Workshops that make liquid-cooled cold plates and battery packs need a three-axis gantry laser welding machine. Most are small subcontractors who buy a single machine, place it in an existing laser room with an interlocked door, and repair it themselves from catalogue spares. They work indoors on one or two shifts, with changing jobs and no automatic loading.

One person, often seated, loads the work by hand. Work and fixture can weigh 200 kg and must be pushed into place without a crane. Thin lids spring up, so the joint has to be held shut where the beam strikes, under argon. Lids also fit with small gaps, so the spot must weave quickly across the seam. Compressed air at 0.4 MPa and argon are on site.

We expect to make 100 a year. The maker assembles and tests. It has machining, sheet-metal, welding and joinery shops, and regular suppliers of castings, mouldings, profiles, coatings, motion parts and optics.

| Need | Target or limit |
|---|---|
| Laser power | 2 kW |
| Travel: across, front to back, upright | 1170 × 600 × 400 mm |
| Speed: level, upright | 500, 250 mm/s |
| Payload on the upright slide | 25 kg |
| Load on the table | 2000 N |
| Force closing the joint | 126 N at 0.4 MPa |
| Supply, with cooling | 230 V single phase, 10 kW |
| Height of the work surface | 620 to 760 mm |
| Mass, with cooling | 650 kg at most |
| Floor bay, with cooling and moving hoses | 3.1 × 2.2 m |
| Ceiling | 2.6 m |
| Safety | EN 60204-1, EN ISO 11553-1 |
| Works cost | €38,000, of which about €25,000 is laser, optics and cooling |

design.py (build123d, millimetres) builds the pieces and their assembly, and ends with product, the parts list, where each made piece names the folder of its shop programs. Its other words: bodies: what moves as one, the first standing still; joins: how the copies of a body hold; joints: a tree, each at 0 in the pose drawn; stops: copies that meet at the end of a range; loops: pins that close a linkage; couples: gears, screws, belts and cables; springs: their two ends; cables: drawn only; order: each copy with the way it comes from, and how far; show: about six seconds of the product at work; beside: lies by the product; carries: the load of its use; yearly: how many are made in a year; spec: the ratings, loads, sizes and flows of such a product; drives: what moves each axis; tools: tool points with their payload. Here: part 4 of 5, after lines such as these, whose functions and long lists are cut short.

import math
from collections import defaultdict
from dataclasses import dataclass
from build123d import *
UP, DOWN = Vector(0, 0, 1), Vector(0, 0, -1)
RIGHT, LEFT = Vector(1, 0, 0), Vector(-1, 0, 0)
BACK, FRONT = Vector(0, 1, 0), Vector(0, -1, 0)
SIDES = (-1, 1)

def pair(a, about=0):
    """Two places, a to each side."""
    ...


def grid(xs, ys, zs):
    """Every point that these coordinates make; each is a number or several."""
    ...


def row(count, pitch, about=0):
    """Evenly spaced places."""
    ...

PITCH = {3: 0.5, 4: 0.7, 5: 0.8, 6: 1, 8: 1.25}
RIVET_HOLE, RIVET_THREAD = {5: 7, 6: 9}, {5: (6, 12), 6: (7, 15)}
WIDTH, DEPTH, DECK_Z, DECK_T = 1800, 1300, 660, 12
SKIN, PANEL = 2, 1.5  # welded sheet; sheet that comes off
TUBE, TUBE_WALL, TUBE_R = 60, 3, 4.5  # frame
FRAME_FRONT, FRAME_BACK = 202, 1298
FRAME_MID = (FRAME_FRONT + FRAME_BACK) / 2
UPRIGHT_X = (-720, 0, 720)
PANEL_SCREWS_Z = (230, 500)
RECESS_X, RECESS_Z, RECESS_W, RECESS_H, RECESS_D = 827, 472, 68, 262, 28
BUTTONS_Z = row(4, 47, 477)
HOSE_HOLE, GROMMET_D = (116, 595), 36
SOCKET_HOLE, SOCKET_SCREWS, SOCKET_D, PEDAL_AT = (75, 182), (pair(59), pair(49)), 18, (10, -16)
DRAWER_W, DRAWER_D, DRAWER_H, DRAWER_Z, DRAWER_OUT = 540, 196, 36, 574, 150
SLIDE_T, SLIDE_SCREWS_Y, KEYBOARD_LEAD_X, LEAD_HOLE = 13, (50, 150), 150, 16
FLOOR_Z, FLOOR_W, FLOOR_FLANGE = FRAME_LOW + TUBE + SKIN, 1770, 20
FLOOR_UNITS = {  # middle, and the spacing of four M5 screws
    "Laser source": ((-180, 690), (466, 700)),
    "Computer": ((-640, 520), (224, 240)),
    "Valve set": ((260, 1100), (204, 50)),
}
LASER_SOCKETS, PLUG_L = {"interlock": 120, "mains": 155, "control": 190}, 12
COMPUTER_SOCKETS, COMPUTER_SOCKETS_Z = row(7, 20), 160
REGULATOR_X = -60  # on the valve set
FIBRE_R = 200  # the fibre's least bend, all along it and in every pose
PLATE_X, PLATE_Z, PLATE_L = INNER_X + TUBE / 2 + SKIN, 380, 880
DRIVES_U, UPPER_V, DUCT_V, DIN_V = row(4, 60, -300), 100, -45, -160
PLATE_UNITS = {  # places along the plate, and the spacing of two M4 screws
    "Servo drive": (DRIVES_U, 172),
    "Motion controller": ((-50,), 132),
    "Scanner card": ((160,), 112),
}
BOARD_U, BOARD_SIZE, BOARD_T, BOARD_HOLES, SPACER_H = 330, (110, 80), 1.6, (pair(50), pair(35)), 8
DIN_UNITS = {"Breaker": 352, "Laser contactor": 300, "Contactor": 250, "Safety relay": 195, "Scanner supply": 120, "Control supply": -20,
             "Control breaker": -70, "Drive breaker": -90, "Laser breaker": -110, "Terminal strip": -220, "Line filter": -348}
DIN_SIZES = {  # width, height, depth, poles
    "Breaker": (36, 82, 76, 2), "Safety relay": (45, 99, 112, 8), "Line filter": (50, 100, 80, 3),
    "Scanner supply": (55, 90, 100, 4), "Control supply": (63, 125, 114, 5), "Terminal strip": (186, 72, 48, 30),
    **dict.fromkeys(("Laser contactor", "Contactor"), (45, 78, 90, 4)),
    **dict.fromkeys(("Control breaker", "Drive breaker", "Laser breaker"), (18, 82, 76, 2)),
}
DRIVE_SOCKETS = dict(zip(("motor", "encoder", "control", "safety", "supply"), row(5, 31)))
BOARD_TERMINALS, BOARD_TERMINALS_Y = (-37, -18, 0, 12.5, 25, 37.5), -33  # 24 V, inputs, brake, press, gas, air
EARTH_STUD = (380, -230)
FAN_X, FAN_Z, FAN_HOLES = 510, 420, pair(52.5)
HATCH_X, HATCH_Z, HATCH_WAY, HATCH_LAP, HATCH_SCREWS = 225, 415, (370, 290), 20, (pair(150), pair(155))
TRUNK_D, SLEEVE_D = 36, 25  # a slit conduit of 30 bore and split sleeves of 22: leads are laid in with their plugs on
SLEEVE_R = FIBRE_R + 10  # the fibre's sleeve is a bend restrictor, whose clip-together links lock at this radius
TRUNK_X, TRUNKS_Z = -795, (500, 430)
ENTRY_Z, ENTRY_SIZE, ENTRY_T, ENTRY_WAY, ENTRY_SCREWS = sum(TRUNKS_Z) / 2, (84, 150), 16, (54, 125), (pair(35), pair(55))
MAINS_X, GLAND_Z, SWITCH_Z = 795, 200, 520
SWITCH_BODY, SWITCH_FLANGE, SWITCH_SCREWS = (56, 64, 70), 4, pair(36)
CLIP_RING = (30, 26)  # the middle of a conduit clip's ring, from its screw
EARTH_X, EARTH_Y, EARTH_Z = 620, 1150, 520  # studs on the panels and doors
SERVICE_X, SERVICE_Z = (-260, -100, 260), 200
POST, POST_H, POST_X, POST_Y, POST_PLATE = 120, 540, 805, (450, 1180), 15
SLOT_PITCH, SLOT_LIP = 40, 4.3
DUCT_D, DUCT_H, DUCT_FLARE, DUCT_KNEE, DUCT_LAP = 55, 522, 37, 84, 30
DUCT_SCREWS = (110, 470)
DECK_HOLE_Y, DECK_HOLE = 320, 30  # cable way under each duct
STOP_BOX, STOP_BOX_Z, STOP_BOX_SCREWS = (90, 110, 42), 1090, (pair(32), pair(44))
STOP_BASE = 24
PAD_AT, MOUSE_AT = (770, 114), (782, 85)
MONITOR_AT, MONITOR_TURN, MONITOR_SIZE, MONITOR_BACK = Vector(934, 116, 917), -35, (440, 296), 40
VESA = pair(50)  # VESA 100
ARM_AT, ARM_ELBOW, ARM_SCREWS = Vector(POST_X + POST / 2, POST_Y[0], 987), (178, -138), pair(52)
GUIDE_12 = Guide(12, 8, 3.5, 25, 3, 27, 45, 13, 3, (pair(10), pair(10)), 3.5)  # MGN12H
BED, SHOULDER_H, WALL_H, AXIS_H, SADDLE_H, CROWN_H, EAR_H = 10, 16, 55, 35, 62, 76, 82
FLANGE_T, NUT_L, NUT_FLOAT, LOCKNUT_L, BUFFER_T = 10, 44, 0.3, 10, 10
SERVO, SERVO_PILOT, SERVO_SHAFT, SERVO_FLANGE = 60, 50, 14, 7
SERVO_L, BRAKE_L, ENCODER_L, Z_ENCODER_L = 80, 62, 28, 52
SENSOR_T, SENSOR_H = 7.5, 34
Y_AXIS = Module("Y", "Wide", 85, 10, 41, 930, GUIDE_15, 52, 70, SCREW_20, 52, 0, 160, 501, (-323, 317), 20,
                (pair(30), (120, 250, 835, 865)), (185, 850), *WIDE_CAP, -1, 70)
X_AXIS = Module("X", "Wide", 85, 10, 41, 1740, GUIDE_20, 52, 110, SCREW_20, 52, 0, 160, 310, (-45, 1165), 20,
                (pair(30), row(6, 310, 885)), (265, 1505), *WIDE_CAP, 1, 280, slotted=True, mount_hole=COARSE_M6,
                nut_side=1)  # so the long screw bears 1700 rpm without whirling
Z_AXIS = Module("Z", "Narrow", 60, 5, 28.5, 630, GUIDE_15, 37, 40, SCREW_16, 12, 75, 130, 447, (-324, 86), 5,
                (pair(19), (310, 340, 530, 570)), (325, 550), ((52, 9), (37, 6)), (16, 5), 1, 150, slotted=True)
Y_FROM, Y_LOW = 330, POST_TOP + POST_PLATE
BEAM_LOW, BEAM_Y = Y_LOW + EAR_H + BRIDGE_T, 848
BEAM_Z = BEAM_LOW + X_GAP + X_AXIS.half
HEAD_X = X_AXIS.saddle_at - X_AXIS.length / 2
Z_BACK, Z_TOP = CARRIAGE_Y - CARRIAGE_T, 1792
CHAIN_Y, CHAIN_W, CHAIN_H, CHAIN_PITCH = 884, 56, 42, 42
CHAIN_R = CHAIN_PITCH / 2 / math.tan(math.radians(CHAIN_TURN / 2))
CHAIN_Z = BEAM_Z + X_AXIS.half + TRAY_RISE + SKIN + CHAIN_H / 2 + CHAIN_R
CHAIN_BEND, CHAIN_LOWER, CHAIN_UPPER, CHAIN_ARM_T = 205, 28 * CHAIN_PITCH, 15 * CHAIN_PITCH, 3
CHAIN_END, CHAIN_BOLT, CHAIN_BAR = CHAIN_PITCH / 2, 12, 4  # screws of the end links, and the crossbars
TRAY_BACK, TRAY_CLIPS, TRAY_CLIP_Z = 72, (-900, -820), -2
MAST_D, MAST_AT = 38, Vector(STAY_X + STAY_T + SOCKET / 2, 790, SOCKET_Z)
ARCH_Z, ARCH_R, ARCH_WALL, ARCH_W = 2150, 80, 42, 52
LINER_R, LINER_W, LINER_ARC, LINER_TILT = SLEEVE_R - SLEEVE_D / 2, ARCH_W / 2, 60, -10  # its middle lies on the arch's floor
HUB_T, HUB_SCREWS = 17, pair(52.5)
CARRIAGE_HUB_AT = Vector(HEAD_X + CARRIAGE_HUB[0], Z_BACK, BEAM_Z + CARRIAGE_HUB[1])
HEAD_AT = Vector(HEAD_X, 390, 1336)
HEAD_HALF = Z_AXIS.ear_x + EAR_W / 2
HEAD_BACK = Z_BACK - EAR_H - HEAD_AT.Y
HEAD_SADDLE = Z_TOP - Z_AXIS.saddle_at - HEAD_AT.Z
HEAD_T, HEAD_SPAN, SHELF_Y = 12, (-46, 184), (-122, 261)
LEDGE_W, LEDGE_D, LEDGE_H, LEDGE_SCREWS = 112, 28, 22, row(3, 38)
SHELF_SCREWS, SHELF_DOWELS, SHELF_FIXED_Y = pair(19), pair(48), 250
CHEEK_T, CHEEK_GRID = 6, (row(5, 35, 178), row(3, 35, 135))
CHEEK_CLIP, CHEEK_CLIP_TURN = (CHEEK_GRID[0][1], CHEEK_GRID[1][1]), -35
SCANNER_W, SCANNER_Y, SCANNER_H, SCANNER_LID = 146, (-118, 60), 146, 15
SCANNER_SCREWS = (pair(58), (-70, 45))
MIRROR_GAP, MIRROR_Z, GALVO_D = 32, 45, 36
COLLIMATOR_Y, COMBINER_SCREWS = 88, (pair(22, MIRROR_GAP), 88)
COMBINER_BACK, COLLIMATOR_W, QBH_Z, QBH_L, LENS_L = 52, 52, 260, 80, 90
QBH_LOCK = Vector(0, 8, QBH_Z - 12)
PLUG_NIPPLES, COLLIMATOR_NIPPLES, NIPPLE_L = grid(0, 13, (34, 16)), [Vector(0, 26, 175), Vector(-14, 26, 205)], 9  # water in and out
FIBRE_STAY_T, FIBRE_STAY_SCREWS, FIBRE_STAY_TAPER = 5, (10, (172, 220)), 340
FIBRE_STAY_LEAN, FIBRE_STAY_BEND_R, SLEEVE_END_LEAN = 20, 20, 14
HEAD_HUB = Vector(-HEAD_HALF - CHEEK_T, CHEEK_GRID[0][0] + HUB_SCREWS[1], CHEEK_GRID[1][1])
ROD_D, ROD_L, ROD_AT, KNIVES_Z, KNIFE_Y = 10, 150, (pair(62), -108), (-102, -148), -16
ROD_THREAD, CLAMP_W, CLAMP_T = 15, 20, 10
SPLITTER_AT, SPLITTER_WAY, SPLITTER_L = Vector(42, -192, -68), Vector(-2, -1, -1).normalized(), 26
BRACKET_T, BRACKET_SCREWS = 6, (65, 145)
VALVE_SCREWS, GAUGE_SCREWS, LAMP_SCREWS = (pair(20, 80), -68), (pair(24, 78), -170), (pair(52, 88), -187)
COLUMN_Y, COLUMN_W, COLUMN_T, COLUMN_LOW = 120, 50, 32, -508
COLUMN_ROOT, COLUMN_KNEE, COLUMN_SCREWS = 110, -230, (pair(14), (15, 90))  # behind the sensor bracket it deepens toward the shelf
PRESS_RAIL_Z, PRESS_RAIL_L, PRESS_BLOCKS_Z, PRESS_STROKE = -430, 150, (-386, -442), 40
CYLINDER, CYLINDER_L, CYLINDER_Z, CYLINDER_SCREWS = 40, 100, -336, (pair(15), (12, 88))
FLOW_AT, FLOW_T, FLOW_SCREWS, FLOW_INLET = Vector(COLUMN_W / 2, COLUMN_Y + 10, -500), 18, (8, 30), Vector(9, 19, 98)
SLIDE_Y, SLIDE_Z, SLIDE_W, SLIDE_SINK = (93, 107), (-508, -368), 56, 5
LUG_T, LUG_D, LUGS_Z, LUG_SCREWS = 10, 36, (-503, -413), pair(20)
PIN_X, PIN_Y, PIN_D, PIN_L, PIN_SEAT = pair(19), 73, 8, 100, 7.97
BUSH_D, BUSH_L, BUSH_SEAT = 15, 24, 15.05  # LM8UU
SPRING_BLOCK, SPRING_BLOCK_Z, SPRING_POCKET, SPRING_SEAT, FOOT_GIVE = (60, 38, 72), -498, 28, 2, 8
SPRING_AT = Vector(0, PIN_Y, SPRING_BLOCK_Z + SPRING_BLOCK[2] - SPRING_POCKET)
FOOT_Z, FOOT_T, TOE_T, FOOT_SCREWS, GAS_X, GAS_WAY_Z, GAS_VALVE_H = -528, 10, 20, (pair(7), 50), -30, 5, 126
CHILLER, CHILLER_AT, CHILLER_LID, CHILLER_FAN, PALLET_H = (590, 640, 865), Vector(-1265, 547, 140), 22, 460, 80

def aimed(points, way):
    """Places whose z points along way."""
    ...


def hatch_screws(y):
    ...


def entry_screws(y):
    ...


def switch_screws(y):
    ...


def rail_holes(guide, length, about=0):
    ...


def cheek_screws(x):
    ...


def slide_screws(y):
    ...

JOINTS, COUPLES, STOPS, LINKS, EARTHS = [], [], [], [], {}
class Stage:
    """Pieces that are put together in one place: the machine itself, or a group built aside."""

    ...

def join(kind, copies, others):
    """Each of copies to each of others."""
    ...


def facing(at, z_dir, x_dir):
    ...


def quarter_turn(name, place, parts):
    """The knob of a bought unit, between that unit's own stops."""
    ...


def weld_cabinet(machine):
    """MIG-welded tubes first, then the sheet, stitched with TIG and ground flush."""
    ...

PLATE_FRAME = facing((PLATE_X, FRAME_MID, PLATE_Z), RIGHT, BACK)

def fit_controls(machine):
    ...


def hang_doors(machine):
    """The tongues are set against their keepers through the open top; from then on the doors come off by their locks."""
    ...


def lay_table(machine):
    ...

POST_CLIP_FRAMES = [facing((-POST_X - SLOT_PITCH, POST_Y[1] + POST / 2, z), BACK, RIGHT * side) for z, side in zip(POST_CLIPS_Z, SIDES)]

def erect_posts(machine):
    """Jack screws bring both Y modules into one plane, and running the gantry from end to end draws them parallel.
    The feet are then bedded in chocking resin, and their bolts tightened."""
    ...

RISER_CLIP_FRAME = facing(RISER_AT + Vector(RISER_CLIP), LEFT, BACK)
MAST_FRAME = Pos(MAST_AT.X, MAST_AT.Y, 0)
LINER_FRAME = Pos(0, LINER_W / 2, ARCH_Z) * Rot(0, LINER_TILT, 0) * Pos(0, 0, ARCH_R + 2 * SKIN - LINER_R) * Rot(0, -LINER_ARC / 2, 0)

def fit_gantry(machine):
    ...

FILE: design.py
def build_press(head):
    column_face = Vector(0, COLUMN_Y, 0)
    head.one("Press rail", facing(column_face + UP * PRESS_RAIL_Z, FRONT, RIGHT), FRONT)
    head.screws("Cap", 3, 10, grid(0, COLUMN_Y - GUIDE_12.seat, rail_holes(GUIDE_12, PRESS_RAIL_L, PRESS_RAIL_Z)), FRONT)

    press = Stage("press", "press", head.frame)
    press.one("Press slide")
    press.put("Guide block 12", [facing(column_face + UP * z, FRONT, RIGHT) for z in PRESS_BLOCKS_Z], BACK)
    press.screws("Cap", 3, 12, slide_screws(SLIDE_Y[0] + SLIDE_SINK), FRONT)
    lower = press.one("Pin lug", Pos(0, PIN_Y, LUGS_Z[0]), FRONT)
    press.screws("Cap", 4, 16, grid(LUG_SCREWS, SLIDE_Y[1] - SLIDE_SINK, LUGS_Z[0]), BACK)
    pins = press.put("Guide pin", grid(PIN_X, PIN_Y, SLIDE_Z[0]), UP, 150)
    slider = Stage("spring block", "foot", head.frame * Pos(0, PIN_Y, SPRING_BLOCK_Z))
    carrier = slider.one("Spring block")
    for z, way in ((0, DOWN), (SPRING_BLOCK[2] - BUSH_L, UP)):
        join("glue", slider.put("Guide bush", grid(PIN_X, 0, z), way), carrier)  # the retaining compound sets on the pins
    press.take(slider, UP, 140)
    press.one("Foot spring", Pos(SPRING_AT), UP, 100)
    join("press", pins, [lower, press.one("Pin lug", Pos(0, PIN_Y, LUGS_Z[1]) * Rot(0, 180, 0), UP, 60)])
    press.screws("Cap", 4, 16, grid(LUG_SCREWS, SLIDE_Y[1] - SLIDE_SINK, LUGS_Z[1]), BACK)
    press.one("Press foot", Pos(0, 0, FOOT_Z), FRONT, body="foot")
    press.screws("Cap", 4, 20, grid(FOOT_SCREWS[0], PIN_Y - SPRING_BLOCK[1] / 2 - FOOT_T, FOOT_Z + FOOT_SCREWS[1]), FRONT, "foot")
    press.screws("Set", 4, 5, grid(GAS_X - 14, 0, FOOT_Z + GAS_WAY_Z), LEFT, "foot")
    press.one("Nozzle", Pos(0, 0, FOOT_Z), DOWN, body="foot")
    press.one("Gas valve", Pos(GAS_X, 0, FOOT_Z + TOE_T), UP, body="foot")
    head.take(press, DOWN, 160)
    at = Pos(0, COLUMN_Y - CYLINDER / 2, CYLINDER_Z)
    head.unit([("Cylinder body", at), ("Cylinder rod", at, "press")], UP, 30)
    head.screws("Cap", 4, 50, [p + UP * CYLINDER_Z for p in grid(CYLINDER_SCREWS[0], COLUMN_Y - CYLINDER, CYLINDER_SCREWS[1])], FRONT)
    head.unit([("Flow control", FLOW_AT), ("Hose coupling", FLOW_AT + FLOW_INLET)], RIGHT)
    head.screws("Cap", 3, 25, [FLOW_AT + p for p in grid(FLOW_T, 0, FLOW_SCREWS)], RIGHT)


def above_plug(lean):
    """On the fibre's bend above its plug, in the collimator's frame; z runs up the fibre."""
    return Pos(SLEEVE_R, 0, QBH_Z + QBH_L) * Rot(0, lean, 0) * Pos(-SLEEVE_R, 0, 0)


def build_head():
    """Put together and aligned on the bench."""
    head = Stage("welding head", "head", Pos(HEAD_AT))
    head.one("Head shelf")
    head.one("Press column", Pos(0, COLUMN_Y), DOWN)
    head.screws("Sunk", 8, 30, [p + BACK * COLUMN_Y for p in grid(*COLUMN_SCREWS, 0)], UP)
    head.put("Knife rod", grid(*ROD_AT, -HEAD_T), DOWN)
    head.screws("Sunk", 5, 25, grid(*ROD_AT, 0), UP)

    first, second = Pos(MIRROR_GAP, 0, MIRROR_Z) * Rot(0, 0, 45), facing(UP * MIRROR_Z, FRONT, RIGHT) * Rot(0, 0, 45)
    head.unit([("Scanner housing", Location()), ("Scanner lid", Pos(0, 0, SCANNER_H)), ("Galvo driver", Pos(5 - SCANNER_W / 2, -29, 80)),
               ("Galvo stator", first), ("Galvo mirror", first, "first mirror"), ("Galvo stator", second), ("Galvo mirror", second, "second mirror"),
               ("Scanner plug", Pos(0, 5, SCANNER_H + SCANNER_LID))], UP)
    head.screws("Cap", 5, 20, grid(*SCANNER_SCREWS, -HEAD_T), DOWN)
    head.unit([("Field lens", Location()), ("Cover glass", Pos(0, 0, -LENS_L))], DOWN)
    optics = Stage("collimator", "head", head.frame * Pos(MIRROR_GAP, COLLIMATOR_Y))
    optics.one("Beam combiner")
    optics.one("Fibre stay", Pos(-COLLIMATOR_W / 2, 0), LEFT)
    optics.screws("Button", 4, 12, grid(-COLLIMATOR_W / 2 - FIBRE_STAY_T, *FIBRE_STAY_SCREWS), LEFT)
    optics.metal_clip(above_plug(FIBRE_STAY_LEAN) * facing((-COLLIMATOR_W / 2, CLIP_RING[0], 0), RIGHT, FRONT))
    optics.one("Camera", facing((0, COMBINER_BACK, MIRROR_Z), BACK, RIGHT), BACK)
    head.take(optics, UP, 200)
    head.screws("Cap", 5, 20, grid(*COMBINER_SCREWS, -HEAD_T), DOWN)

    for z in KNIVES_Z:
        knife = Stage(f"air knife {-z}", "head", head.frame * Pos(0, ROD_AT[1], z))
        knife.one("Air knife", Pos(0, KNIFE_Y))
        for side, x in zip(SIDES, ROD_AT[0]):
            knife.one("Knife clamp", Pos(x, 0), RIGHT * side)
            knife.screws("Cap", 4, 30, grid(x + side * CLAMP_W / 2, KNIFE_Y, 0), RIGHT * side)
        head.take(knife, DOWN, 80)
        head.screws("Set", 4, 8, grid(ROD_AT[0], ROD_AT[1] + ROD_D / 2 + 8, z), BACK)
    build_press(head)

    bracket = Stage("sensor bracket", "head", head.frame * Pos(HEAD_HALF, 0))
    bracket.one("Sensor bracket")
    bracket.one("Lamp", Pos(0, 0, LAMP_SCREWS[1]), LEFT)
    bracket.screws("Button", 4, 12, grid(BRACKET_T, *LAMP_SCREWS), RIGHT)
    for piece, (ys, z) in (("Press valve", VALVE_SCREWS), ("Height sensor", GAUGE_SCREWS)):
        bracket.one(piece, Pos(BRACKET_T, sum(ys) / 2, z), RIGHT)
        bracket.screws("Cap", 3, 25, grid(BRACKET_T + 18, ys, z), RIGHT)
    head.take(bracket, RIGHT)
    head.screws("Button", 5, 16, grid(HEAD_HALF + BRACKET_T, BRACKET_SCREWS, -HEAD_T / 2), RIGHT)
    return head


CHEEK_CLIP_FRAME = facing((HEAD_HALF + CHEEK_T, *CHEEK_CLIP), RIGHT, DOWN.rotate(Axis.X, CHEEK_CLIP_TURN))
SPLITTER_FRAME = facing(SPLITTER_AT, SPLITTER_WAY, SPLITTER_WAY.cross(UP))


def fit_head(machine):
    head, mount = Stage("head", "head", Pos(HEAD_AT)), Stage("head mount", "head", Pos(HEAD_AT))
    mount.dowels(mount.one("Head ledge", Pos(0, 0, -HEAD_T)), grid(SHELF_DOWELS, SHELF_FIXED_Y, -HEAD_T), UP)
    mount.one("Head plate", Pos(0, HEAD_BACK), BACK)
    mount.screws("Sunk", 5, 25, grid(LEDGE_SCREWS, HEAD_BACK, -HEAD_T - LEDGE_H / 2), BACK)
    head.take(mount, FRONT)
    xs, zs = Z_AXIS.ear_screws
    head.screws("Cap", 5, 20, grid(xs, HEAD_BACK - HEAD_T, [HEAD_SADDLE + z for z in zs]), FRONT, clear=LEDGE_D)
    head.take(build_head(), path=[[0, 0, 10], [0, -100, 0]])
    head.screws("Cap", 6, 25, grid(SHELF_SCREWS, SHELF_FIXED_Y, 0), UP)
    head.one("Fibre plug", Pos(MIRROR_GAP, COLLIMATOR_Y, QBH_Z), UP)
    head.screws("Set", 4, 8, [Vector(MIRROR_GAP, COLLIMATOR_Y) + QBH_LOCK + BACK * 8], BACK)
    for side in SIDES:
        head.one("Head cheek", Pos(side * (HEAD_HALF + CHEEK_T / 2), 0), RIGHT * side)
        head.screws("Button", 5, 16, cheek_screws(side * (HEAD_HALF + CHEEK_T)), RIGHT * side)
    head.metal_clip(CHEEK_CLIP_FRAME)
    head.one("Air splitter", SPLITTER_FRAME, SPLITTER_WAY)
    head.one("Sensor hub", facing(HEAD_HUB, LEFT, UP), LEFT)
    head.screws("Cap", 4, 25, [HEAD_HUB + p for p in grid(-HUB_T, HUB_SCREWS, 0)], LEFT)
    machine.steps += head.steps


MONITOR_FRAME = Pos(MONITOR_AT) * Rot(0, 0, MONITOR_TURN)


def close_up(machine):
    face = POST_Y[0] - POST / 2
    for side, piece in zip(SIDES, ("Duct front", "Stop duct front")):
        duct = Stage(f"{'left' if side < 0 else 'right'} duct", frame=Pos(side * POST_X, face, DECK_Z))
        front = duct.one(piece)
        join("weld", front, [duct.one("Duct side", Pos(s * (POST + SKIN) / 2, 0), RIGHT * s) for s in SIDES])
        if side > 0:
            middle = Vector(0, SKIN - DUCT_D, STOP_BOX_Z - DECK_Z)
            duct.clinch(front, [middle + p for p in grid(STOP_BOX_SCREWS[0], 0, STOP_BOX_SCREWS[1])], BACK, 4)
            join("press", duct.put("Cable bush", aimed([middle], BACK), BACK), front)
        machine.take(duct, FRONT, 100)
        for s in SIDES:
            machine.screws("Button", 6, 12, [duct.point(p) for p in grid(s * (POST / 2 + SKIN), POST / 2 - SLOT_PITCH, DUCT_SCREWS)], RIGHT * s)
    box = Stage("stop box", frame=facing((POST_X, face - DUCT_D, STOP_BOX_Z), FRONT, RIGHT))
    depth = STOP_BOX[2]
    box.unit([("Stop box", Location()), ("Stop box lid", Pos(0, 0, STOP_BASE)), ("Stop button", Pos(0, 0, depth))], UP)
    box.screws("Cap", 4, 50, grid(*STOP_BOX_SCREWS, depth), UP)
    machine.steps += box.steps

    machine.one("Monitor arm", Pos(ARM_AT), RIGHT)
    machine.screws("Button", 6, 12, [ARM_AT + p for p in grid(2, 0, ARM_SCREWS)], RIGHT)
    monitor = Stage("monitor", frame=MONITOR_FRAME)
    monitor.unit([("Monitor", Location()), ("Screen", Location())], FRONT)
    monitor.screws("Button", 4, 8, grid(VESA, MONITOR_BACK + 2, VESA), BACK)
    machine.steps += monitor.steps
    pad = machine.one("Mouse pad", Pos(*PAD_AT, DECK_Z), UP)
    join("rests", pad, "Deck-1")
    join("rests", machine.one("Mouse", Pos(*MOUSE_AT, DECK_Z + 2), UP), pad)

    rear = Stage("rear panel", frame=Pos(0, FRAME_BACK))
    panel = rear.one("Rear panel")
    rear.earth(panel, facing((EARTH_X, 0, EARTH_Z), FRONT, LEFT))
    rear.clinch(panel, hatch_screws(0) + entry_screws(0), FRONT)
    rear.clinch(panel, switch_screws(0), FRONT, 4)
    fans = grid(pair(FAN_X), 0, FAN_Z)
    rear.put("Cabinet fan", [facing(p, FRONT, RIGHT) for p in fans], FRONT)
    rear.screws("Button", 4, 10, [fan + p for fan in fans for p in grid(FAN_HOLES, PANEL, FAN_HOLES)], BACK)
    join("snap", rear.put("Grommet", aimed(grid(SERVICE_X, PANEL, SERVICE_Z), BACK), BACK), panel)
    rear.put("Mains gland", aimed(grid(MAINS_X, PANEL, GLAND_Z), BACK), BACK)
    rear.put("Gland nut", aimed(grid(MAINS_X, 0, GLAND_Z), FRONT), FRONT)
    switch = facing((MAINS_X, PANEL, SWITCH_Z), BACK, LEFT)
    quarter_turn("main switch", rear.frame * switch, rear.unit([("Main switch", switch), ("Main switch handle", switch, "main switch")], BACK, 90))
    rear.screws("Button", 4, 10, switch_screws(PANEL + SWITCH_FLANGE), BACK)
    machine.take(rear, BACK, 90)
    outside_face = FRAME_BACK + PANEL
    machine.screws("Button", 5, 16, grid(UPRIGHT_X, outside_face, PANEL_SCREWS_Z), BACK)
    for turn in (0, 180):
        machine.one("Cable entry", Pos(TRUNK_X, outside_face + ENTRY_T / 2, ENTRY_Z) * Rot(0, 0, turn), BACK)
    machine.screws("Cap", 5, 20, entry_screws(outside_face + ENTRY_T), BACK)
    for x, label in zip(pair(HATCH_X), ("left", "right")):
        hatch = Stage(f"{label} hatch", frame=Pos(x, outside_face, HATCH_Z))
        hatch.earth(hatch.one("Service hatch"), facing((0, 0, 0), FRONT, LEFT))
        machine.take(hatch, BACK)
    machine.screws("Button", 5, 8, hatch_screws(outside_face + PANEL), BACK)
    knee = Stage("knee panel", frame=Pos(0, FRAME_FRONT))
    knee.earth(knee.one("Knee panel"), facing((EARTH_X, 0, EARTH_Z), BACK, RIGHT))
    machine.take(knee, path=[[0, -20, 0], [0, 0, -32], [0, -220, 0]])
    machine.screws("Button", 5, 16, grid(UPRIGHT_X, FRAME_FRONT - PANEL, PANEL_SCREWS_Z), FRONT)


def stand_chiller(machine):
    w, d, h = CHILLER
    pallet = machine.one("Pallet", Pos(CHILLER_AT.X, CHILLER_AT.Y), LEFT)
    chiller = Stage("chiller", frame=Pos(CHILLER_AT))
    parts = chiller.unit([*[("Chiller castor", p) for p in grid(pair(w / 2 - 70), pair(d / 2 - 50), 0)], ("Chiller case", Location()),
                          *[("Chiller filter", p) for p in grid(pair(w / 2 - 4), 0, 0)], ("Chiller fan", Pos(0, 0, h)),
                          ("Chiller display", facing((-92, -d / 2, 692), FRONT, RIGHT)), ("Chiller switch", facing((200, -d / 2 - 5, 680), FRONT, RIGHT))], UP)
    join("rests", parts[:4], pallet)
    machine.steps += chiller.steps


MACHINE = Stage("machine")
for stage in (weld_cabinet, fit_controls, hang_doors, lay_table, erect_posts, fit_gantry, fit_head, close_up, stand_chiller):
    stage(MACHINE)


# ---------------------------------------------------------------- cables and hoses
CABLES = []


def run(body, points, radius=30):
    """Straight stretches with round bends."""
    points = [Vector(p) for p in points]
    legs = [b - a for a, b in zip(points, points[1:])]
    room = [leg.length * (0.9 if k in (0, len(legs) - 1) else 0.48) for k, leg in enumerate(legs)]
    ways = [leg.normalized() for leg in legs]
    through = [[body, points[0], ways[0]]]
    for k, corner in enumerate(points[1:-1]):
        back = min(radius, room[k], room[k + 1])
        through += [[body, corner - ways[k] * back, ways[k]], [body, corner + ways[k + 1] * back, ways[k + 1]]]
    return through + [[body, points[-1], ways[-1]]]


def hang(first, last, **stretches):
    """A free curve that leaves along first and arrives along last; its points are listed by body."""
    spots = [(body, Vector(p)) for body, points in stretches.items() for p in points]
    legs = [(b - a).normalized() for (_, a), (_, b) in zip(spots, spots[1:])]
    ways = [first, *[a + b for a, b in zip(legs, legs[1:])], last]
    return [[body, p, Vector(way).normalized()] for (body, p), way in zip(spots, ways)]


def straight_on(spot, distance):
    """A point straight on from a cable's spot."""
    _, p, way = spot
    return p + way * distance


def restricted(start, end, **stretches):
    """The fibre's sleeve between two spots that hold it: straight from corner to corner, and round each at SLEEVE_R.
    The corners are listed by body; a free one hangs between two bodies and belongs to neither."""
    corners = [(body, Vector(p)) for body, points in stretches.items() for p in points]
    points = [start[1], *[p for _, p in corners], end[1]]
    ways, through = [(b - a).normalized() for a, b in zip(points, points[1:])], []
    for (body, corner), before, after in zip(corners, ways, ways[1:]):
        turn, axis = before.get_angle(after), Axis((0, 0, 0), before.cross(after))
        spoke, steps = before.cross(axis.direction) * SLEEVE_R, math.ceil(turn / 20)
        centre = corner - before * (SLEEVE_R * math.tan(math.radians(turn / 2))) - spoke
        if body != "free":
            through += [[body, centre + spoke.rotate(axis, a), before.rotate(axis, a)] for a in row(steps + 1, turn / steps, turn / 2)]
    return through


def u_turn(start, end, way):
    """Half a circle in the cabinet that leaves start along way; start itself belongs to the stretch before."""
    centre, axis = (start + end) / 2, Axis((0, 0, 0), way.cross(end - start))
    return [["base", centre + (start - centre).rotate(axis, a), way.rotate(axis, a)] for a in (45, 90, 135, 180)]


def lane(through, k, radius=None):
    """The same way, moved aside to the k-th place in its bundle: the middle for 10 mm, eight round it for 6 mm, and eight round those for 4 mm."""
    way, moved = through[0][2], []
    aside = Plane((0, 0, 0), z_dir=way).x_dir.rotate(Axis((0, 0, 0), way), 45 * k + 22.5 * (k > 8)) * (radius or (0, 8, 12)[(k + 7) // 8])
    for body, p, onward in through:
        aside, way = aside - (way + onward) * (aside.dot(onward) / (1 + way.dot(onward))), onward
        moved.append([body, p + aside, way])
    return moved


def through_clip(body, place, sense=1):
    """Straight through the ring of a conduit clip."""
    return [[body, (place * Pos(CLIP_RING[0], sense * y, CLIP_RING[1])).position, Plane(place).y_dir * sense] for y in pair(9)]


def cable(d, *stretches, finish="black rubber"):
    CABLES.append({"d": d, "finish": finish, "through": [spot for stretch in stretches for spot in stretch]})


def on_plate(u, v, w):
    return (PLATE_FRAME * Pos(u, v, w)).position


def on_head(*points):
    return [HEAD_AT + Vector(p) for p in points]


def terminal(unit, pole, side=1):
    """A terminal of a unit on the DIN rail, in the plate's frame."""
    width, height, depth, poles = DIN_SIZES[unit]
    return row(poles, width / poles, DIN_UNITS[unit])[pole], DIN_V + side * (height / 2 - 7), depth - 18


def card(unit, along):
    (u,), spacing = PLATE_UNITS[unit]
    return u + along, UPPER_V - spacing / 2 + 18, 40


def drive_socket(drive, socket):
    return DRIVES_U[drive], UPPER_V + DRIVE_SOCKETS[socket], 150


def board(along):
    return BOARD_U + along, UPPER_V + BOARD_TERMINALS_Y, SPACER_H + BOARD_T


def to_duct(socket):
    """From a socket on the electrical plate into its wire duct."""
    u, v, w = socket
    out = max(w + 35, 100)
    return [on_plate(u, v, w), on_plate(u, v, out), on_plate(u, DUCT_V, out), on_plate(u, DUCT_V, 30)]


def wire(a, b, d=4, finish="blue rubber"):
    cable(d, run("base", to_duct(a) + to_duct(b)[::-1], 4 * d), finish=finish)


def lead(socket, *points, d=5, finish="black rubber"):
    cable(d, run("base", to_duct(socket) + list(points), 5 * d), finish=finish)


WAY_X, WAY_Z, WAY_FRONT, WAY_BACK = PLATE_X + 30, PLATE_Z + DUCT_V, *pair(FRAME_BACK - TUBE - CLIP_RING[1] - FRAME_MID, FRAME_MID)  # ways round the plate's ends
FRONT_END, BACK_END = (WAY_X, WAY_FRONT, WAY_Z), (WAY_X, WAY_BACK, WAY_Z)
CLIP_Y, CLIP_Z = BEAM_Y + TRAY_BACK + SKIN + CLIP_RING[1], BEAM_Z + X_AXIS.half + TRAY_CLIP_Z - CLIP_RING[0]
CHAIN_IN, CHAIN_OUT = Vector(CHAIN_BEND - CHAIN_LOWER, CHAIN_Y, CHAIN_Z - CHAIN_R), Vector(CHAIN_BEND - CHAIN_UPPER, CHAIN_Y, CHAIN_Z + CHAIN_R)
FIBRE_TOP = HEAD_AT + Vector(MIRROR_GAP, COLLIMATOR_Y, QBH_Z + QBH_L)


def through_entry(k):
    """Straight through the cable entry on the rear panel"""
    return [["base", p, BACK] for p in grid(TRUNK_X, (FRAME_BACK, FRAME_BACK + PANEL + ENTRY_T), TRUNKS_Z[k])]


def to_post_clip():
    """From the rear panel up the back of the rear left post"""
    entry, clip = through_entry(0), through_clip("base", POST_CLIP_FRAMES[0])
    return [entry[0], *hang(BACK, UP, base=[entry[1][1], (-880, 1430, 565), (-1010, 1355, 775), clip[0][1]]), clip[1]]


def over_arch(y, first, *riser):
    """Up on the mast's left, and over the arch."""
    centre, r = Vector(MAST_AT.X, MAST_AT.Y + y, ARCH_Z), ARCH_R + SKIN + 15
    return (hang(first, UP, carriage=[*riser, (-535, 800 + y, 1990), centre + LEFT * r])
            + [["carriage", centre + (LEFT * r).rotate(Axis.Y, a), UP.rotate(Axis.Y, a)] for a in (45, 90)])


# Motors, sensors and air go in a bow to the beam, 17 lines that fill 47 % of the conduit, and on through the energy chain
BOW = (to_post_clip()
       + hang((-0.4, 0.7, 1), LEFT, base=[(-945, 1365, 1270), (-930, 1490, 1405)], gantry=[(-770, 1420, 1448), (-700, 1080, 1458), (TRAY_CLIPS[1] + 9, CLIP_Y, CLIP_Z)])
       + [["gantry", Vector(TRAY_CLIPS[0] - 10, CLIP_Y, CLIP_Z), LEFT]])
TURN = hang(LEFT, RIGHT, gantry=[(-985, CLIP_Y, CLIP_Z), (-1034, 916, 1500), CHAIN_IN + LEFT * 14])
CHAIN = [[body, (place * Pos(CHAIN_END, 0)).position, Plane(place).x_dir] for _, place, body in LINKS if body != "gantry"]
SIGNAL_HOSE = (over_arch(-13, LEFT, CHAIN_OUT + LEFT * 12, (-560, 838, 1810))
               + hang((1, 0, -0.45), (0, 1, -0.8), carriage=[(-335, 777, 2228), (-250, 770, 2162), (-205, 740, 2080), (-226, 705, 1996), (-308, 665, 1925)],
                      head=[(-395, 610, 1865), (-455, 535, 1800), (-492, 450, 1730), (-516, 398, 1655), (-495, 380, 1570), (-464, 430, 1505)])
               + through_clip("head", Pos(HEAD_AT) * CHEEK_CLIP_FRAME)
               + [["head", HEAD_AT + Vector(97, 174, 30), DOWN]])
# The fibre can't take the chain's radius: with water, scanner and camera leads it hangs in a free loop behind the beam.
# Its sleeve is clamped on the post, on the carriage and above the plug, so no pull reaches the fibre, and tied down on the arch's liner.
# No bend is under SLEEVE_R, so it swings a little wide at the post and beside the arch
AT_ENTRY, AT_POST, AT_RISER = through_entry(1), through_clip("base", POST_CLIP_FRAMES[1], -1), through_clip("carriage", RISER_CLIP_FRAME, -1)
ON_LINER = [["carriage", place.position, Plane(place).x_dir]
            for place in [MAST_FRAME * LINER_FRAME * Rot(0, a, 0) * Pos(0, 0, SLEEVE_R) for a in range(-10, LINER_ARC + 1, 10)]]
AT_PLUG = [["head", HEAD_AT + Vector(MIRROR_GAP, COLLIMATOR_Y) + place.position, -Plane(place).z_dir]
           for place in map(above_plug, (FIBRE_STAY_LEAN, SLEEVE_END_LEAN))]
OPTICS_HOSE = (AT_ENTRY
               + restricted(AT_ENTRY[-1], AT_POST[0], base=[straight_on(AT_ENTRY[-1], 58), (-1002, 1836, 280), (-1119, 1460, 783), straight_on(AT_POST[0], -194)])
               + AT_POST
               + restricted(AT_POST[-1], AT_RISER[0], base=[straight_on(AT_POST[-1], 110), (-567, 1236, 1320)],
                            gantry=[(-106, 980, 986), (-310, 1085, 344), straight_on(AT_RISER[0], -732)])
               + AT_RISER
               + restricted(AT_RISER[-1], ON_LINER[0], carriage=[straight_on(AT_RISER[-1], 50), (-665, 962, 1850), straight_on(ON_LINER[0], -80)])
               + ON_LINER
               + restricted(ON_LINER[-1], AT_PLUG[0], carriage=[straight_on(ON_LINER[-1], 36), (208, 767, 1895)], free=[(-256, 466, 1895)],
                            head=[straight_on(AT_PLUG[0], -136)])
               + AT_PLUG)
WATER_LANES, SCANNER_LANES, CAMERA_LANE = (7, 6), (3, 2), 5
EARTH_BAR = terminal("Terminal strip", 1)


def through_conduit(start, conduit, k):
    """From points inside the cabinet out through the rear panel."""
    x, _, z = conduit[0][1]
    inside = run("base", [*start, (Vector(start[-1]).X, WAY_BACK, z), (x, WAY_BACK, z), (x, 1290, z)], 60)
    return inside[:-5] + lane(inside[-5:] + conduit, k)

def up_the_post(socket, k, conduit=BOW):
    return through_conduit(to_duct(socket) + [BACK_END], conduit, k)


def to_carriage(socket, k):
    return up_the_post(socket, k, BOW + TURN + CHAIN)


def along_beam(socket, k, *points):
    """Out of the bow's end, and on along the back of the beam."""
    way = up_the_post(socket, k)
    end = way[-1][1]
    return way[:-1] + run("gantry", [end, (Vector(points[0]).X, end.Y, end.Z), *points], 14)


def along_front(start, end, k):
    """The k-th place in the lower clips of the front uprights."""
    return [p + (UP * 8).rotate(Axis.X, 45 * k) for p in grid((start, end), WAY_FRONT, TRUNKS_Z[1])]


def up_the_duct(socket, side, k, top=DECK_Z + DUCT_H - 20):
    x, y = side * POST_X, POST_Y[0] - POST / 2 - DUCT_D / 2
    way = run("base", to_duct(socket) + [FRONT_END, *grid((WAY_X, x), WAY_FRONT, TRUNKS_Z[0]), (x, DECK_HOLE_Y, 580), (x, DECK_HOLE_Y, 715), (x, y, 775), (x, y, top)])
    return way[:5] + lane(way[5:], k)


def wire_cabinet():
    x, z, breaker = MAINS_X, GLAND_Z, on_plate(*terminal("Breaker", 0, -1))
    front, under = FRAME_BACK + PANEL - SWITCH_BODY[2], SWITCH_Z - SWITCH_BODY[1] / 2
    cable(16, run("base", [(x - 160, 1700, 8), (x - 20, 1490, 8), (x, 1400, z), (x, front, z), (x, front, 330), (x, front + 20, 400), (x, front + 20, under)], 55))
    cable(14, run("base", [(x, front, SWITCH_Z), (x, breaker.Y, SWITCH_Z), (x, breaker.Y, breaker.Z), breaker], 55))
    wire(terminal("Breaker", 1), terminal("Terminal strip", 29), 14, "black rubber")
    for k, (unit, d) in enumerate((("Laser breaker", 12), ("Drive breaker", 9), ("Control breaker", 6))):
        wire(terminal("Terminal strip", 23 + 2 * k), terminal(unit, 0), d, "black rubber")
    wire(terminal("Laser breaker", 1), terminal("Laser contactor", 0), 12, "black rubber")
    wire(terminal("Drive breaker", 1), terminal("Contactor", 0), 9, "black rubber")
    wire(terminal("Contactor", 1), terminal("Line filter", 2), 9, "black rubber")
    for k, end in enumerate((terminal("Control breaker", 1), terminal("Control supply", 0), terminal("Scanner supply", 0))):
        wire(terminal("Terminal strip", 22 - k), end, 6, "black rubber")
    wire(terminal("Control supply", 3), terminal("Terminal strip", 12))
    for k, end in enumerate((terminal("Safety relay", 0), card("Motion controller", 85), card("Scanner card", 65))):
        wire(terminal("Terminal strip", 8 + k), end)

    # Stop circuit: the relay's outputs, and its feedback loop through both contactors' mirror contacts
    outputs = (terminal("Laser contactor", 3), board(BOARD_TERMINALS[0]), terminal("Contactor", 3), card("Motion controller", 75), card("Scanner card", -65))
    for pole, end in enumerate(outputs, 3):
        wire(terminal("Safety relay", pole), end)
    feedback = (terminal("Safety relay", 6, -1), terminal("Contactor", 2), terminal("Contactor", 2, -1), terminal("Laser contactor", 2),
                terminal("Laser contactor", 2, -1), terminal("Safety relay", 7, -1))
    for a, b in zip(feedback[::2], feedback[1::2]):
        wire(a, b, 3)
    inputs = (drive_socket(3, "control"), *[card("Motion controller", along) for along in row(3, 3, 65)])  # the first is the Z drive's brake output
    for start, along in zip(inputs, row(4, 5.08, BOARD_TERMINALS[1])):
        wire(start, board(along), 1.5)
    for k in range(4):
        wire(terminal("Line filter", 0), drive_socket(k, "supply"), 7, "black rubber")
        wire(terminal("Safety relay", 2), drive_socket(k, "safety"), 4, "yellow rubber")
        wire(card("Motion controller", -85 + 8 * k), drive_socket(k, "control"), 5, "grey rubber")

    (lx, ly), (px, py), (vx, vy) = [at for at, _ in FLOOR_UNITS.values()]
    for socket, name, d in ((terminal("Safety relay", 1), "interlock", 5), (terminal("Laser contactor", 1), "mains", 13), (card("Scanner card", -45), "control", 6)):
        x = lx + LASER_SOCKETS[name]
        lead(socket, BACK_END, (x, WAY_BACK, WAY_Z), (x, WAY_BACK, SERVICE_Z), (x, ly + 370 + PLUG_L, SERVICE_Z), d=d)
    plugs_y, plugs_z = py - 140 - PLUG_L, COMPUTER_SOCKETS_Z
    for k, socket in enumerate((terminal("Terminal strip", 18), card("Motion controller", 55), card("Scanner card", -25))):
        x = px + COMPUTER_SOCKETS[k]
        lead(socket, FRONT_END, *along_front(WAY_X, x, k), (x, WAY_FRONT, plugs_z), (x, plugs_y, plugs_z))
    for along, dx in zip(BOARD_TERMINALS[4:], (0, 55)):
        lead(board(along), BACK_END, (vx + dx, WAY_BACK, WAY_Z), (vx + dx, vy, WAY_Z), (vx + dx, vy, FLOOR_Z + 140), d=4)
    x = vx + REGULATOR_X  # the pressure switch
    lead(card("Motion controller", 20), BACK_END, (x, WAY_BACK, WAY_Z), (x, vy, WAY_Z), (x, vy, FLOOR_Z + 150), d=4)
    for k, fan in enumerate(pair(FAN_X)):
        lead(terminal("Terminal strip", 5 + k), BACK_END, (fan, WAY_BACK, WAY_Z), (fan, FRAME_BACK - 20, WAY_Z), (fan, FRAME_BACK - 20, FAN_Z - 60), d=3)

    leg = [FRONT_END, (790, WAY_FRONT, WAY_Z), (790, 180, WAY_Z)]
    sockets = (card("Scanner card", 5), terminal("Safety relay", 0, -1), card("Motion controller", 35))
    for socket, z in zip(sockets, BUTTONS_Z):
        lead(socket, *leg, (RECESS_X, 120, z), (RECESS_X, SKIN + RECESS_D - PANEL + 32, z), d=4)
    y, z = SOCKET_HOLE[0] + PEDAL_AT[0], SOCKET_HOLE[1] + PEDAL_AT[1]
    lead(card("Motion controller", 25), *leg, (790, y, z), (WIDTH / 2 - SKIN - SOCKET_D - 32, y, z), d=4)

    def from_computer(k, x, *points):
        start = px + COMPUTER_SOCKETS[k]
        way = along_front(start, x, k)
        return run("base", [(start, plugs_y, plugs_z), (start, way[0].Y, plugs_z), *way, *points], 20)

    hole = Vector(WIDTH / 2, *HOSE_HOLE)
    to_hole = [(780, hole.Y, TRUNKS_Z[1]), (780, hole.Y, hole.Z), hole + LEFT * 10]
    port = (MONITOR_FRAME * Pos(125, 30, -110)).position
    swag = hang(RIGHT, (-0.5, 0, 1), base=[hole + RIGHT * 2, (945, 85, 535), (995, 70, 474), (1065, 75, 472), (1130, 85, 535), (1155, 95, 625), (1125, 100, 705), (1085, 98, 750)])
    cable(20, swag)
    cable(6, from_computer(3, 780, *to_hole), lane(swag, 2, 3), [["base", port, UP]])
    cable(6, run("base", to_duct(terminal("Terminal strip", 16)) + [FRONT_END, (780, WAY_FRONT, WAY_Z), (780, hole.Y, WAY_Z), *to_hole[1:]]), lane(swag, 6, 3), [["base", port + RIGHT * 8, UP]])
    cable(3, from_computer(4, 780, to_hole[0], (780, hole.Y + 9, hole.Z + 9), hole + Vector(-10, 9, 9)),
          hang(RIGHT, FRONT, base=[hole + Vector(5, 9, 9), (935, 145, 625), (935, 180, 670), (880, 205, 690), (810, 200, 690), (MOUSE_AT[0], MOUSE_AT[1] + 57, DECK_Z + 12)]))
    cable(4, from_computer(5, 780, (780, 170, TRUNKS_Z[1]), (RECESS_X, 100, BUTTONS_Z[-1]), (RECESS_X, SKIN + RECESS_D - PANEL + 32, BUTTONS_Z[-1])))
    x = KEYBOARD_LEAD_X
    cable(3, from_computer(6, x, (x, 420, 440), (x, 420, 500)), hang(FRONT, FRONT, drawer=[(x, 260, DRAWER_Z), (x, 175, DRAWER_Z), (x, 137, DRAWER_Z - 8)]))

    # Chiller: flow and return for the laser and for the optics, its alarm contact and its own mains lead
    back, z = CHILLER_AT.Y + CHILLER[1] / 2, CHILLER_AT.Z + 200
    ports = row(4, 70, CHILLER_AT.X)
    for k, x in enumerate(SERVICE_X[:2]):
        y = 1480 + 30 * k
        cable(16, run("base", [(ports[3 - k], back + 25, z), (ports[3 - k], 1050, z), (ports[3 - k] + 150, y, 10), (x, y, 10), (x, y - 60, SERVICE_Z), (x, ly + 395, SERVICE_Z)], 80), finish="blue rubber")
    # The optics are in series: flow to the fibre's plug, a link from there to the collimator, and back
    optics = HEAD_AT + Vector(MIRROR_GAP, COLLIMATOR_Y + NIPPLE_L)
    plug_in, plug_out, collimator_in, collimator_out = [optics + p for p in [p + UP * QBH_Z for p in PLUG_NIPPLES] + COLLIMATOR_NIPPLES]
    cable(6, hang(BACK, FRONT, head=[plug_out, *on_head((MIRROR_GAP, 170, 280), (MIRROR_GAP, 202, 245), (MIRROR_GAP, 180, 198)), collimator_in]), finish="white plastic")
    ends = (hang((0, 1, -0.3), FRONT, head=[*on_head((MIRROR_GAP, 122, 356), (MIRROR_GAP, 168, 325), (MIRROR_GAP, 142, 295)), plug_in]),
            hang(DOWN, FRONT, head=[*on_head((18, 122, 320), (18, 148, 235)), collimator_out]))
    x = SERVICE_X[2]
    for k, end in enumerate(ends):
        y, dx = 1550 + 15 * k, 16 * k - 8
        start = [(ports[k], back + 25, z), (ports[k], 1050, z), (ports[k] + 150, y, 4), (x + dx, y, 4), (x + dx, y - 100, SERVICE_Z), (x + dx, WAY_BACK, SERVICE_Z)]
        cable(6, through_conduit(start, OPTICS_HOSE, WATER_LANES[k]), end, finish="white plastic")
    lead(card("Scanner card", 25), BACK_END, (x, WAY_BACK, WAY_Z), (x, WAY_BACK, SERVICE_Z + 9), (x, 1480, SERVICE_Z + 9), (x, 1590, 3), (ports[0] + 80, 1590, 3),
         (ports[0] - 70, 1050, z), (ports[0] - 70, back, z))
    cable(10, run("base", [(ports[0] - 120, back, z), (ports[0] - 120, 1000, z), (ports[0] - 120, 1150, 5), (ports[0] - 120, 1700, 5)], 80))
    # The room's door switch; the search button and on to reset, in one cable; and start
    for socket, dx in ((terminal("Safety relay", 2, -1), 0), (terminal("Safety relay", 4, -1), -4), (card("Motion controller", 45), 4)):
        lead(socket, BACK_END, *grid(x + dx, WAY_BACK, (WAY_Z, SERVICE_Z + 3)), (x + dx, 1490, SERVICE_Z + 3), (x + dx, 1620, 2), (x + dx + 30, 1750, 2), d=4)
    for dx, d in zip(pair(5), (10, 8)):  # air and shield gas from the works
        cable(d, run("base", [(x + dx, 1750, d / 2), (x + dx, 1640, d / 2), (x + dx, 1500, SERVICE_Z - 8), (x + dx, vy + 45, SERVICE_Z - 8)], 60), finish="blue rubber")


def wire_earths():
    """A wire of its own, of 10 mm2 to the frame and to each panel, and of 4 mm2 to each module."""
    def earth(*stretches, d=4):
        cable(d, *stretches, finish="green rubber")

    wire((EARTH_STUD[0], EARTH_STUD[1] + 15, 7), EARTH_BAR, 6, "green rubber")
    wire(terminal("Line filter", 1), EARTH_BAR, 4, "green rubber")
    mains_earth = grid(MAINS_X - 18, (1170, FRAME_BACK + PANEL - SWITCH_BODY[2]), SWITCH_Z - 20)
    earth(run("base", [*to_duct(EARTH_BAR), BACK_END, (mains_earth[0].X, 1170, WAY_Z), *mains_earth], 20), d=6)
    for name in ("Upright-6", "Rear panel-1", "Service hatch-1", "Service hatch-2", "Knee panel-1"):
        end, lug = FRONT_END if name == "Knee panel-1" else BACK_END, EARTHS[name]
        earth(run("base", [*to_duct(EARTH_BAR), end, *grid((WAY_X, lug[0].X), end[1], 280), *lug], 20), d=6)
    for k, side in enumerate(SIDES, 1):  # with slack to stand the door aside
        slack = [(x, WAY_BACK, FLOOR_Z + 3) for x in (WAY_X, side * 760)] + [(side * 760, 850, FLOOR_Z + 3), (side * 860, 850, FLOOR_Z + 60)]
        earth(run("base", [*to_duct(EARTH_BAR), BACK_END, *slack, *EARTHS[f"Side door-{k}"]], 20), d=6)
        lug = EARTHS[f"Y body-{k}"]
        earth(up_the_duct(EARTH_BAR, side, 6), run("base", [(side * POST_X - 10, 350, 1195), (lug[0].X, 345, 1205), *lug], 14))
    lug = EARTHS["X body-1"]
    earth(along_beam(EARTH_BAR, 12, (-940, 922, 1334), (lug[0].X, 922, 1334), (lug[0].X, 915, 1305), *lug))
    earth(to_carriage(EARTH_BAR, 11), hang(LEFT, DOWN, carriage=[(-520, CHAIN_Y, 1700), (-625, 800, 1735), *EARTHS["Z body-1"]]))


def wire_axes():
    for drive, side in enumerate(SIDES):
        x, back, z = side * POST_X, Y_FROM + Y_AXIS.motor - SERVO_L, Y_LOW + AXIS_H - SERVO / 2
        cable(6, up_the_duct(drive_socket(drive, "motor"), side, 1), hang(FRONT, FRONT, base=[(x, 325, 1208), (x, back + 28, z - 8)]))
        cable(5, up_the_duct(drive_socket(drive, "encoder"), side, 2), hang(FRONT, LEFT, base=[(x + 12, 325, 1208), (x + 20, back + 22, z - 8), (x + 22, back - 4, z - 7), (x + 9, back - 14, z - 7)]))
        for k, along in enumerate(Y_AXIS.sensors):
            sx, y, low = x - Y_AXIS.half - SENSOR_T / 2, Y_FROM + along, Y_LOW - 8 + 3 * k
            cable(3, up_the_duct(card("Motion controller", -45 + 15 * drive + 5 * k), side, 3 + k),
                  run("base", [(x, 364, 1190), (x, 364, low - 12), (sx, 364, low), (sx, y, low), (sx, y, Y_LOW + SENSOR_H - 7)], 14))
    face = POST_Y[0] - POST / 2 - DUCT_D
    cable(6, up_the_duct(terminal("Safety relay", 1, -1), 1, 7, STOP_BOX_Z - 30), [["base", Vector(POST_X, face, STOP_BOX_Z), FRONT]])

    cable(TRUNK_D, BOW)
    back, y = -X_AXIS.length / 2 + X_AXIS.motor - SERVO_L, BEAM_Y - AXIS_H + SERVO / 2
    for k, (socket, d, x, out) in enumerate((("motor", 6, back + 16, 14), ("encoder", 5, back - 14, 12))):
        cable(d, up_the_post(drive_socket(2, socket), 7 + k), hang((-0.3, -0.3, -1), FRONT, gantry=[(x, CLIP_Y - 12, BEAM_Z + 25), (x, y + out, BEAM_Z)]))
    for k, along in enumerate(X_AXIS.sensors):
        x, z = along - X_AXIS.length / 2, BEAM_LOW - SENSOR_T / 2
        way = grid((-940, x), 918, 1340 + 4 * k) + grid(x, 918, z - 12) + grid(x, (870, BEAM_Y - SENSOR_H + 7), z)
        cable(3, along_beam(card("Motion controller", -15 + 5 * k), 13 + k, *way))

    top, y = Z_TOP - Z_AXIS.motor + SERVO_L, Z_BACK - AXIS_H + SERVO / 2
    ends = ((drive_socket(3, "motor"), 6, 5, top - 16, 14), (board(BOARD_TERMINALS[2]), 4, 9, top + 31, 12), (drive_socket(3, "encoder"), 5, 6, top + BRAKE_L + 14, 12))
    for k, (socket, d, place, z, out) in enumerate(ends):
        cable(d, to_carriage(socket, place), hang((-1, -0.2, 0.6), FRONT, carriage=[(-545, 878 + 6 * k, 1715), (-595, 830 + 6 * k, 1820), (-575, 800 + 6 * k, z - 35), (HEAD_X, y + out, z)]))
    cable(22, hang((0, -0.3, 1), (0.4, -1, -0.3), carriage=[(-595, 836, 1820), (-578, 808, 1930), (-574, 803, 2020), (-563, 770, 2045)]))
    hub = CARRIAGE_HUB_AT + Vector(0, -HUB_T / 2, 60)
    cable(4, to_carriage(card("Motion controller", 5), 10),
          hang((-0.3, -1, 1), DOWN, carriage=[(-480, 840, 1725), (-470, 800, 1815), (-530, 775, 1805), (-575, 765, 1745), (hub.X, 760, 1640), hub]), finish="white plastic")
    for along, port in zip(Z_AXIS.sensors, (37.5, 22.5, -37.5)):
        start, end = CARRIAGE_HUB_AT + Vector(0, -HUB_T - 5, port), Vector(HEAD_X - Z_AXIS.half - SENSOR_T, Z_BACK - SENSOR_H + 5, Z_TOP - along)
        cable(3, run("carriage", [start, start + FRONT * 14, (start.X - 6, end.Y, end.Z), end], 12))


def wire_head():
    (lx, ly), (px, py), (vx, vy) = [at for at, _ in FLOOR_UNITS.values()]
    cable(SLEEVE_D, OPTICS_HOSE)
    cable(SLEEVE_D, SIGNAL_HOSE)
    source, top = grid(lx - 160, ly + 395, (SERVICE_Z, SERVICE_Z + 2 * FIBRE_R))
    sweep = [["base", source, BACK], *u_turn(source, top, BACK), *u_turn(top, Vector(TRUNK_X, top.Y, TRUNKS_Z[1]), FRONT)]
    cable(7, sweep, OPTICS_HOSE, [["head", FIBRE_TOP, DOWN]], finish="yellow plastic")
    plug = SCANNER_H + SCANNER_LID + 42
    for k, socket in enumerate((card("Scanner card", 45), terminal("Scanner supply", 3))):
        cable(6, up_the_post(socket, SCANNER_LANES[k], OPTICS_HOSE), hang((-0.2, -0.4, -1), DOWN, head=on_head((20 + 8 * k, 68 - 4 * k, 330), (2, 38 - 8 * k, 258), (0, 10 - 10 * k, plug))))
    cable(4, through_conduit(grid(px, (py + 140 + PLUG_L, WAY_BACK), COMPUTER_SOCKETS_Z), OPTICS_HOSE, CAMERA_LANE),
          hang((0, 0.4, -1), DOWN, head=on_head((12, 108, 325), (8, 185, 190), (MIRROR_GAP, COLLIMATOR_Y + COMBINER_BACK + 68, MIRROR_Z + 14.5))))

    to_head = BOW + TURN + CHAIN + SIGNAL_HOSE
    hub, valve_x, (valve_y, _), valve_z = HEAD_HUB + LEFT * (HUB_T + 5), HEAD_HALF + BRACKET_T + 9, *VALVE_SCREWS
    cable(5, up_the_post(card("Motion controller", 15), 3, to_head),
          run("head", on_head((97, 190, -10), (97, 240, -58), (-86, 240, -58), (-86, 70, 20), (-86, 70, hub.Z), (-86, hub.Y - 60, hub.Z)), 20))
    cable(4, up_the_post(board(BOARD_TERMINALS[3]), 4, to_head), hang(DOWN, FRONT, head=on_head((88, 170, -35), (valve_x, valve_y + 78, valve_z))))
    cylinder_y, behind = COLUMN_Y - CYLINDER / 2, Vector(-35, 200, -150)
    ends = ([(-60, cylinder_y, CYLINDER_Z + 75), (-CYLINDER / 2 - 4, cylinder_y, CYLINDER_Z + 75)],
            [(-60, cylinder_y, CYLINDER_Z + 25), (-CYLINDER / 2 - 4, cylinder_y, CYLINDER_Z + 25)],
            [behind, (56, 190, LAMP_SCREWS[1] - 10), (56, 150, LAMP_SCREWS[1] - 10)],
            [behind + UP * 4, (valve_x, 190, GAUGE_SCREWS[1]), (valve_x, GAUGE_SCREWS[0][1] + 6, GAUGE_SCREWS[1])])
    for y, end in zip(row(6, 15, hub.Y)[2:], ends):  # reed switches, lamp and height sensor
        cable(3, run("head", on_head((hub.X, y, hub.Z), (hub.X - 9, y, hub.Z), (hub.X - 9, y, -60), *end), 12))

    def from_valves(dx, k):
        return through_conduit(grid(vx + dx, (vy + 45, WAY_BACK), 170), to_head, k)

    cable(6, from_valves(REGULATOR_X, 2), hang(DOWN, UP, head=on_head((104, 172, -90), (valve_x + 8, 128, -138), (valve_x, valve_y + 30, valve_z - 32))), finish="white plastic")
    inlet = FLOW_AT + FLOW_INLET
    drop = hang(DOWN, DOWN, head=on_head((95, 183, -20), (96, 208, -175), (76, 182, -305), inlet))
    cable(18, drop)
    for k, (dy, z) in enumerate(((10, 25), (-10, 75))):
        cable(4, hang(DOWN, (0, 1, -1), head=on_head((valve_x, valve_y + dy, valve_z - 32), (96, 150, -135))), lane(drop[1:], 1 + 4 * k, 3), finish="white plastic")
        x, y = FLOW_AT.X + 4, FLOW_AT.Y - 2 + 6 * k
        cable(4, run("head", on_head((x, y, FLOW_AT.Z + 40), (x, y, CYLINDER_Z + z), (x, cylinder_y + 5, CYLINDER_Z + z)), 16), finish="white plastic")
    front = hang((0, -1, -0.3), (-0.2, -1, 0), head=on_head((95, 135, -14), (92, 44, -26), (90, -106, -22)))
    down = hang((-1, -0.3, -1), DOWN, head=on_head((52, -172, -78), (24, -158, -158), (-8, -84, -246), (GAS_X, 0, FOOT_Z + TOE_T + GAS_VALVE_H + 4)))
    cable(20, front, down)
    cable(6, from_valves(-30, 1), lane(front, 2, 5), down, [["foot", HEAD_AT + Vector(GAS_X, 0, FOOT_Z + TOE_T + GAS_VALVE_H), DOWN]], finish="white plastic")
    cable(10, from_valves(55, 0), lane(front, 6, 3), [["head", HEAD_AT + SPLITTER_AT + SPLITTER_WAY * along, SPLITTER_WAY] for along in (0, 11)])
    y = ROD_AT[1] + KNIFE_Y - 30
    for x, z, loop in zip(pair(4.5)[::-1], KNIVES_Z, ((-4, y - 40, -98), (-10, y - 55, -125))):
        outlet = (SPLITTER_FRAME * Pos(x, 0, SPLITTER_L)).position
        cable(6, hang(SPLITTER_WAY, BACK, head=on_head(outlet, loop, (0, y, z))), finish="white plastic")


wire_cabinet()
wire_earths()
wire_axes()
wire_head()


# ---------------------------------------------------------------- what each piece is
STEEL, SHEET_STEEL, PLATE_ALLOY, PROFILE_ALLOY = "mild steel S235", "steel DC01", "aluminium 6061-T6", "aluminium 6063-T6"
WHITE, BRIGHT, SATIN, BLACK = "white paint", "aluminium", "#e6e4e3 anodised aluminium", "#1d1d20 anodised aluminium"
SCREW_STANDARDS = {"Cap": "ISO4762", "Button": "ISO7380", "Sunk": "ISO10642", "Set": "ISO4026"}
SERVO_NAME = "AC servo motor 60 mm, 230 V 400 W, 1.27 N m, with 17-bit encoder"
BRAKE_SERVO_NAME = SERVO_NAME + " and spring-applied brake"
SCANNER_NAME = "galvanometer scan head, aperture 20, two galvo motors, 15 V 60 W"
COLLIMATOR_NAME = "water-cooled collimator with camera port and QBH socket"
STOP_NAME = "emergency stop station, two channels, 24 V"
LOCK_NAME = "quarter-turn lock M19 with key-locking wing knob and detents"
SWITCH_NAME = "rotary main switch with detents, two poles, 230 V 63 A, lockable"
CHILLER_NAME = "dual-circuit water chiller 230 V 2.5 kW"


def made(name, material, finish, **more):
    return name, {"folder": name.lower().replace(" ", "_"), "material": material, "finish": finish, **more}


def bought(name, what, finish=None, grams=None, material=None, **more):
    facts = {"bought": what, "finish": finish, "grams": grams, "material": material, **more}
    return name, {key: value for key, value in facts.items() if value}


def inside(points, way, d, length, pitch=None):
    return [{"male": False, "d": d, "pitch": pitch or PITCH[d], "from": p, "to": p + way * length} for p in points]


def outside(d, z0, z1, pitch=None):
    return [{"male": True, "d": d, "pitch": pitch or PITCH[d], "from": UP * z0, "to": UP * z1}]


def block_threads(g):
    return inside(grid(*g.holes, g.height), DOWN, g.m, g.thread)


def rivet_thread(m):
    start, end = RIVET_THREAD[m]
    return inside([DOWN * start], DOWN, m, end - start)


def journal_thread(m):
    return outside(m.screw.journal, m.fixed - LOCKNUT_L - 2, m.fixed, 1)


CONTROL_THREAD = outside(22, 0, -12, 1)
PIECES = dict([
    made("Top rail", STEEL, WHITE),
    made("Bottom rail", STEEL, WHITE),
    made("Cross rail", STEEL, WHITE),
    made("Plate rail", STEEL, WHITE),
    made("Corner upright", STEEL, WHITE),
    made("Upright", STEEL, WHITE),
    made("Deck strip", STEEL, WHITE),
    made("Leg cap", STEEL, WHITE),
    made("Leg sole", STEEL, WHITE),
    made("Mast", STEEL, WHITE),
    made("Fascia", SHEET_STEEL, WHITE),
    made("Leg side", SHEET_STEEL, WHITE),
    made("Socket side", SHEET_STEEL, WHITE),
    made("Soffit", SHEET_STEEL, WHITE),
    made("Drawer cheek", SHEET_STEEL, WHITE),
    made("Button pan", SHEET_STEEL, WHITE),
    made("Socket bracket", SHEET_STEEL, WHITE),
    made("Door keeper", SHEET_STEEL, WHITE),
    made("Knee panel", SHEET_STEEL, WHITE),
    made("Rear panel", SHEET_STEEL, WHITE),
    made("Service hatch", SHEET_STEEL, WHITE),
    made("Side door", SHEET_STEEL, WHITE),
    made("Door hook", SHEET_STEEL, WHITE),
    made("Drawer tray", SHEET_STEEL, WHITE),
    made("Drawer front", SHEET_STEEL, WHITE),
    made("Duct front", SHEET_STEEL, WHITE),
    made("Stop duct front", SHEET_STEEL, WHITE),
    made("Duct side", SHEET_STEEL, WHITE),
    made("Chain tray", SHEET_STEEL, WHITE),
    made("Chain arm", SHEET_STEEL, WHITE),
    made("Arch floor", SHEET_STEEL, WHITE),
    made("Arch side", SHEET_STEEL, WHITE),
    made("Cable hanger", STEEL, "black paint"),
    made("Riser arm", STEEL, "black paint"),
    made("Cabinet floor", "galvanised steel DX51D", "zinc steel"),
    made("Electrical plate", "galvanised steel DX51D", "zinc steel"),
    made("Relay board", "FR4", "green plastic"),
    made("Table plate", "phenolic laminate", "#e08a1e plastic"),
    made("Side fence", "phenolic laminate", "#cf6f24 plastic"),
    made("Back fence", "phenolic laminate", "#cf6f24 plastic"),
    made("Front stop bar", PLATE_ALLOY, BRIGHT),
    made("Side stop bar", PLATE_ALLOY, BRIGHT),
    made("Post", PROFILE_ALLOY, BRIGHT),
    made("Y body", PROFILE_ALLOY, BRIGHT),
    made("X body", PROFILE_ALLOY, BRIGHT),
    made("Z body", PROFILE_ALLOY, BRIGHT),
    made("Cross beam", PROFILE_ALLOY, BRIGHT),
    made("Y cover", PROFILE_ALLOY, SATIN),
    made("X cover", PROFILE_ALLOY, SATIN),
    made("Z cover", PROFILE_ALLOY, SATIN),
    made("Deck", PLATE_ALLOY, BRIGHT),
    made("Post foot", PLATE_ALLOY, BRIGHT),
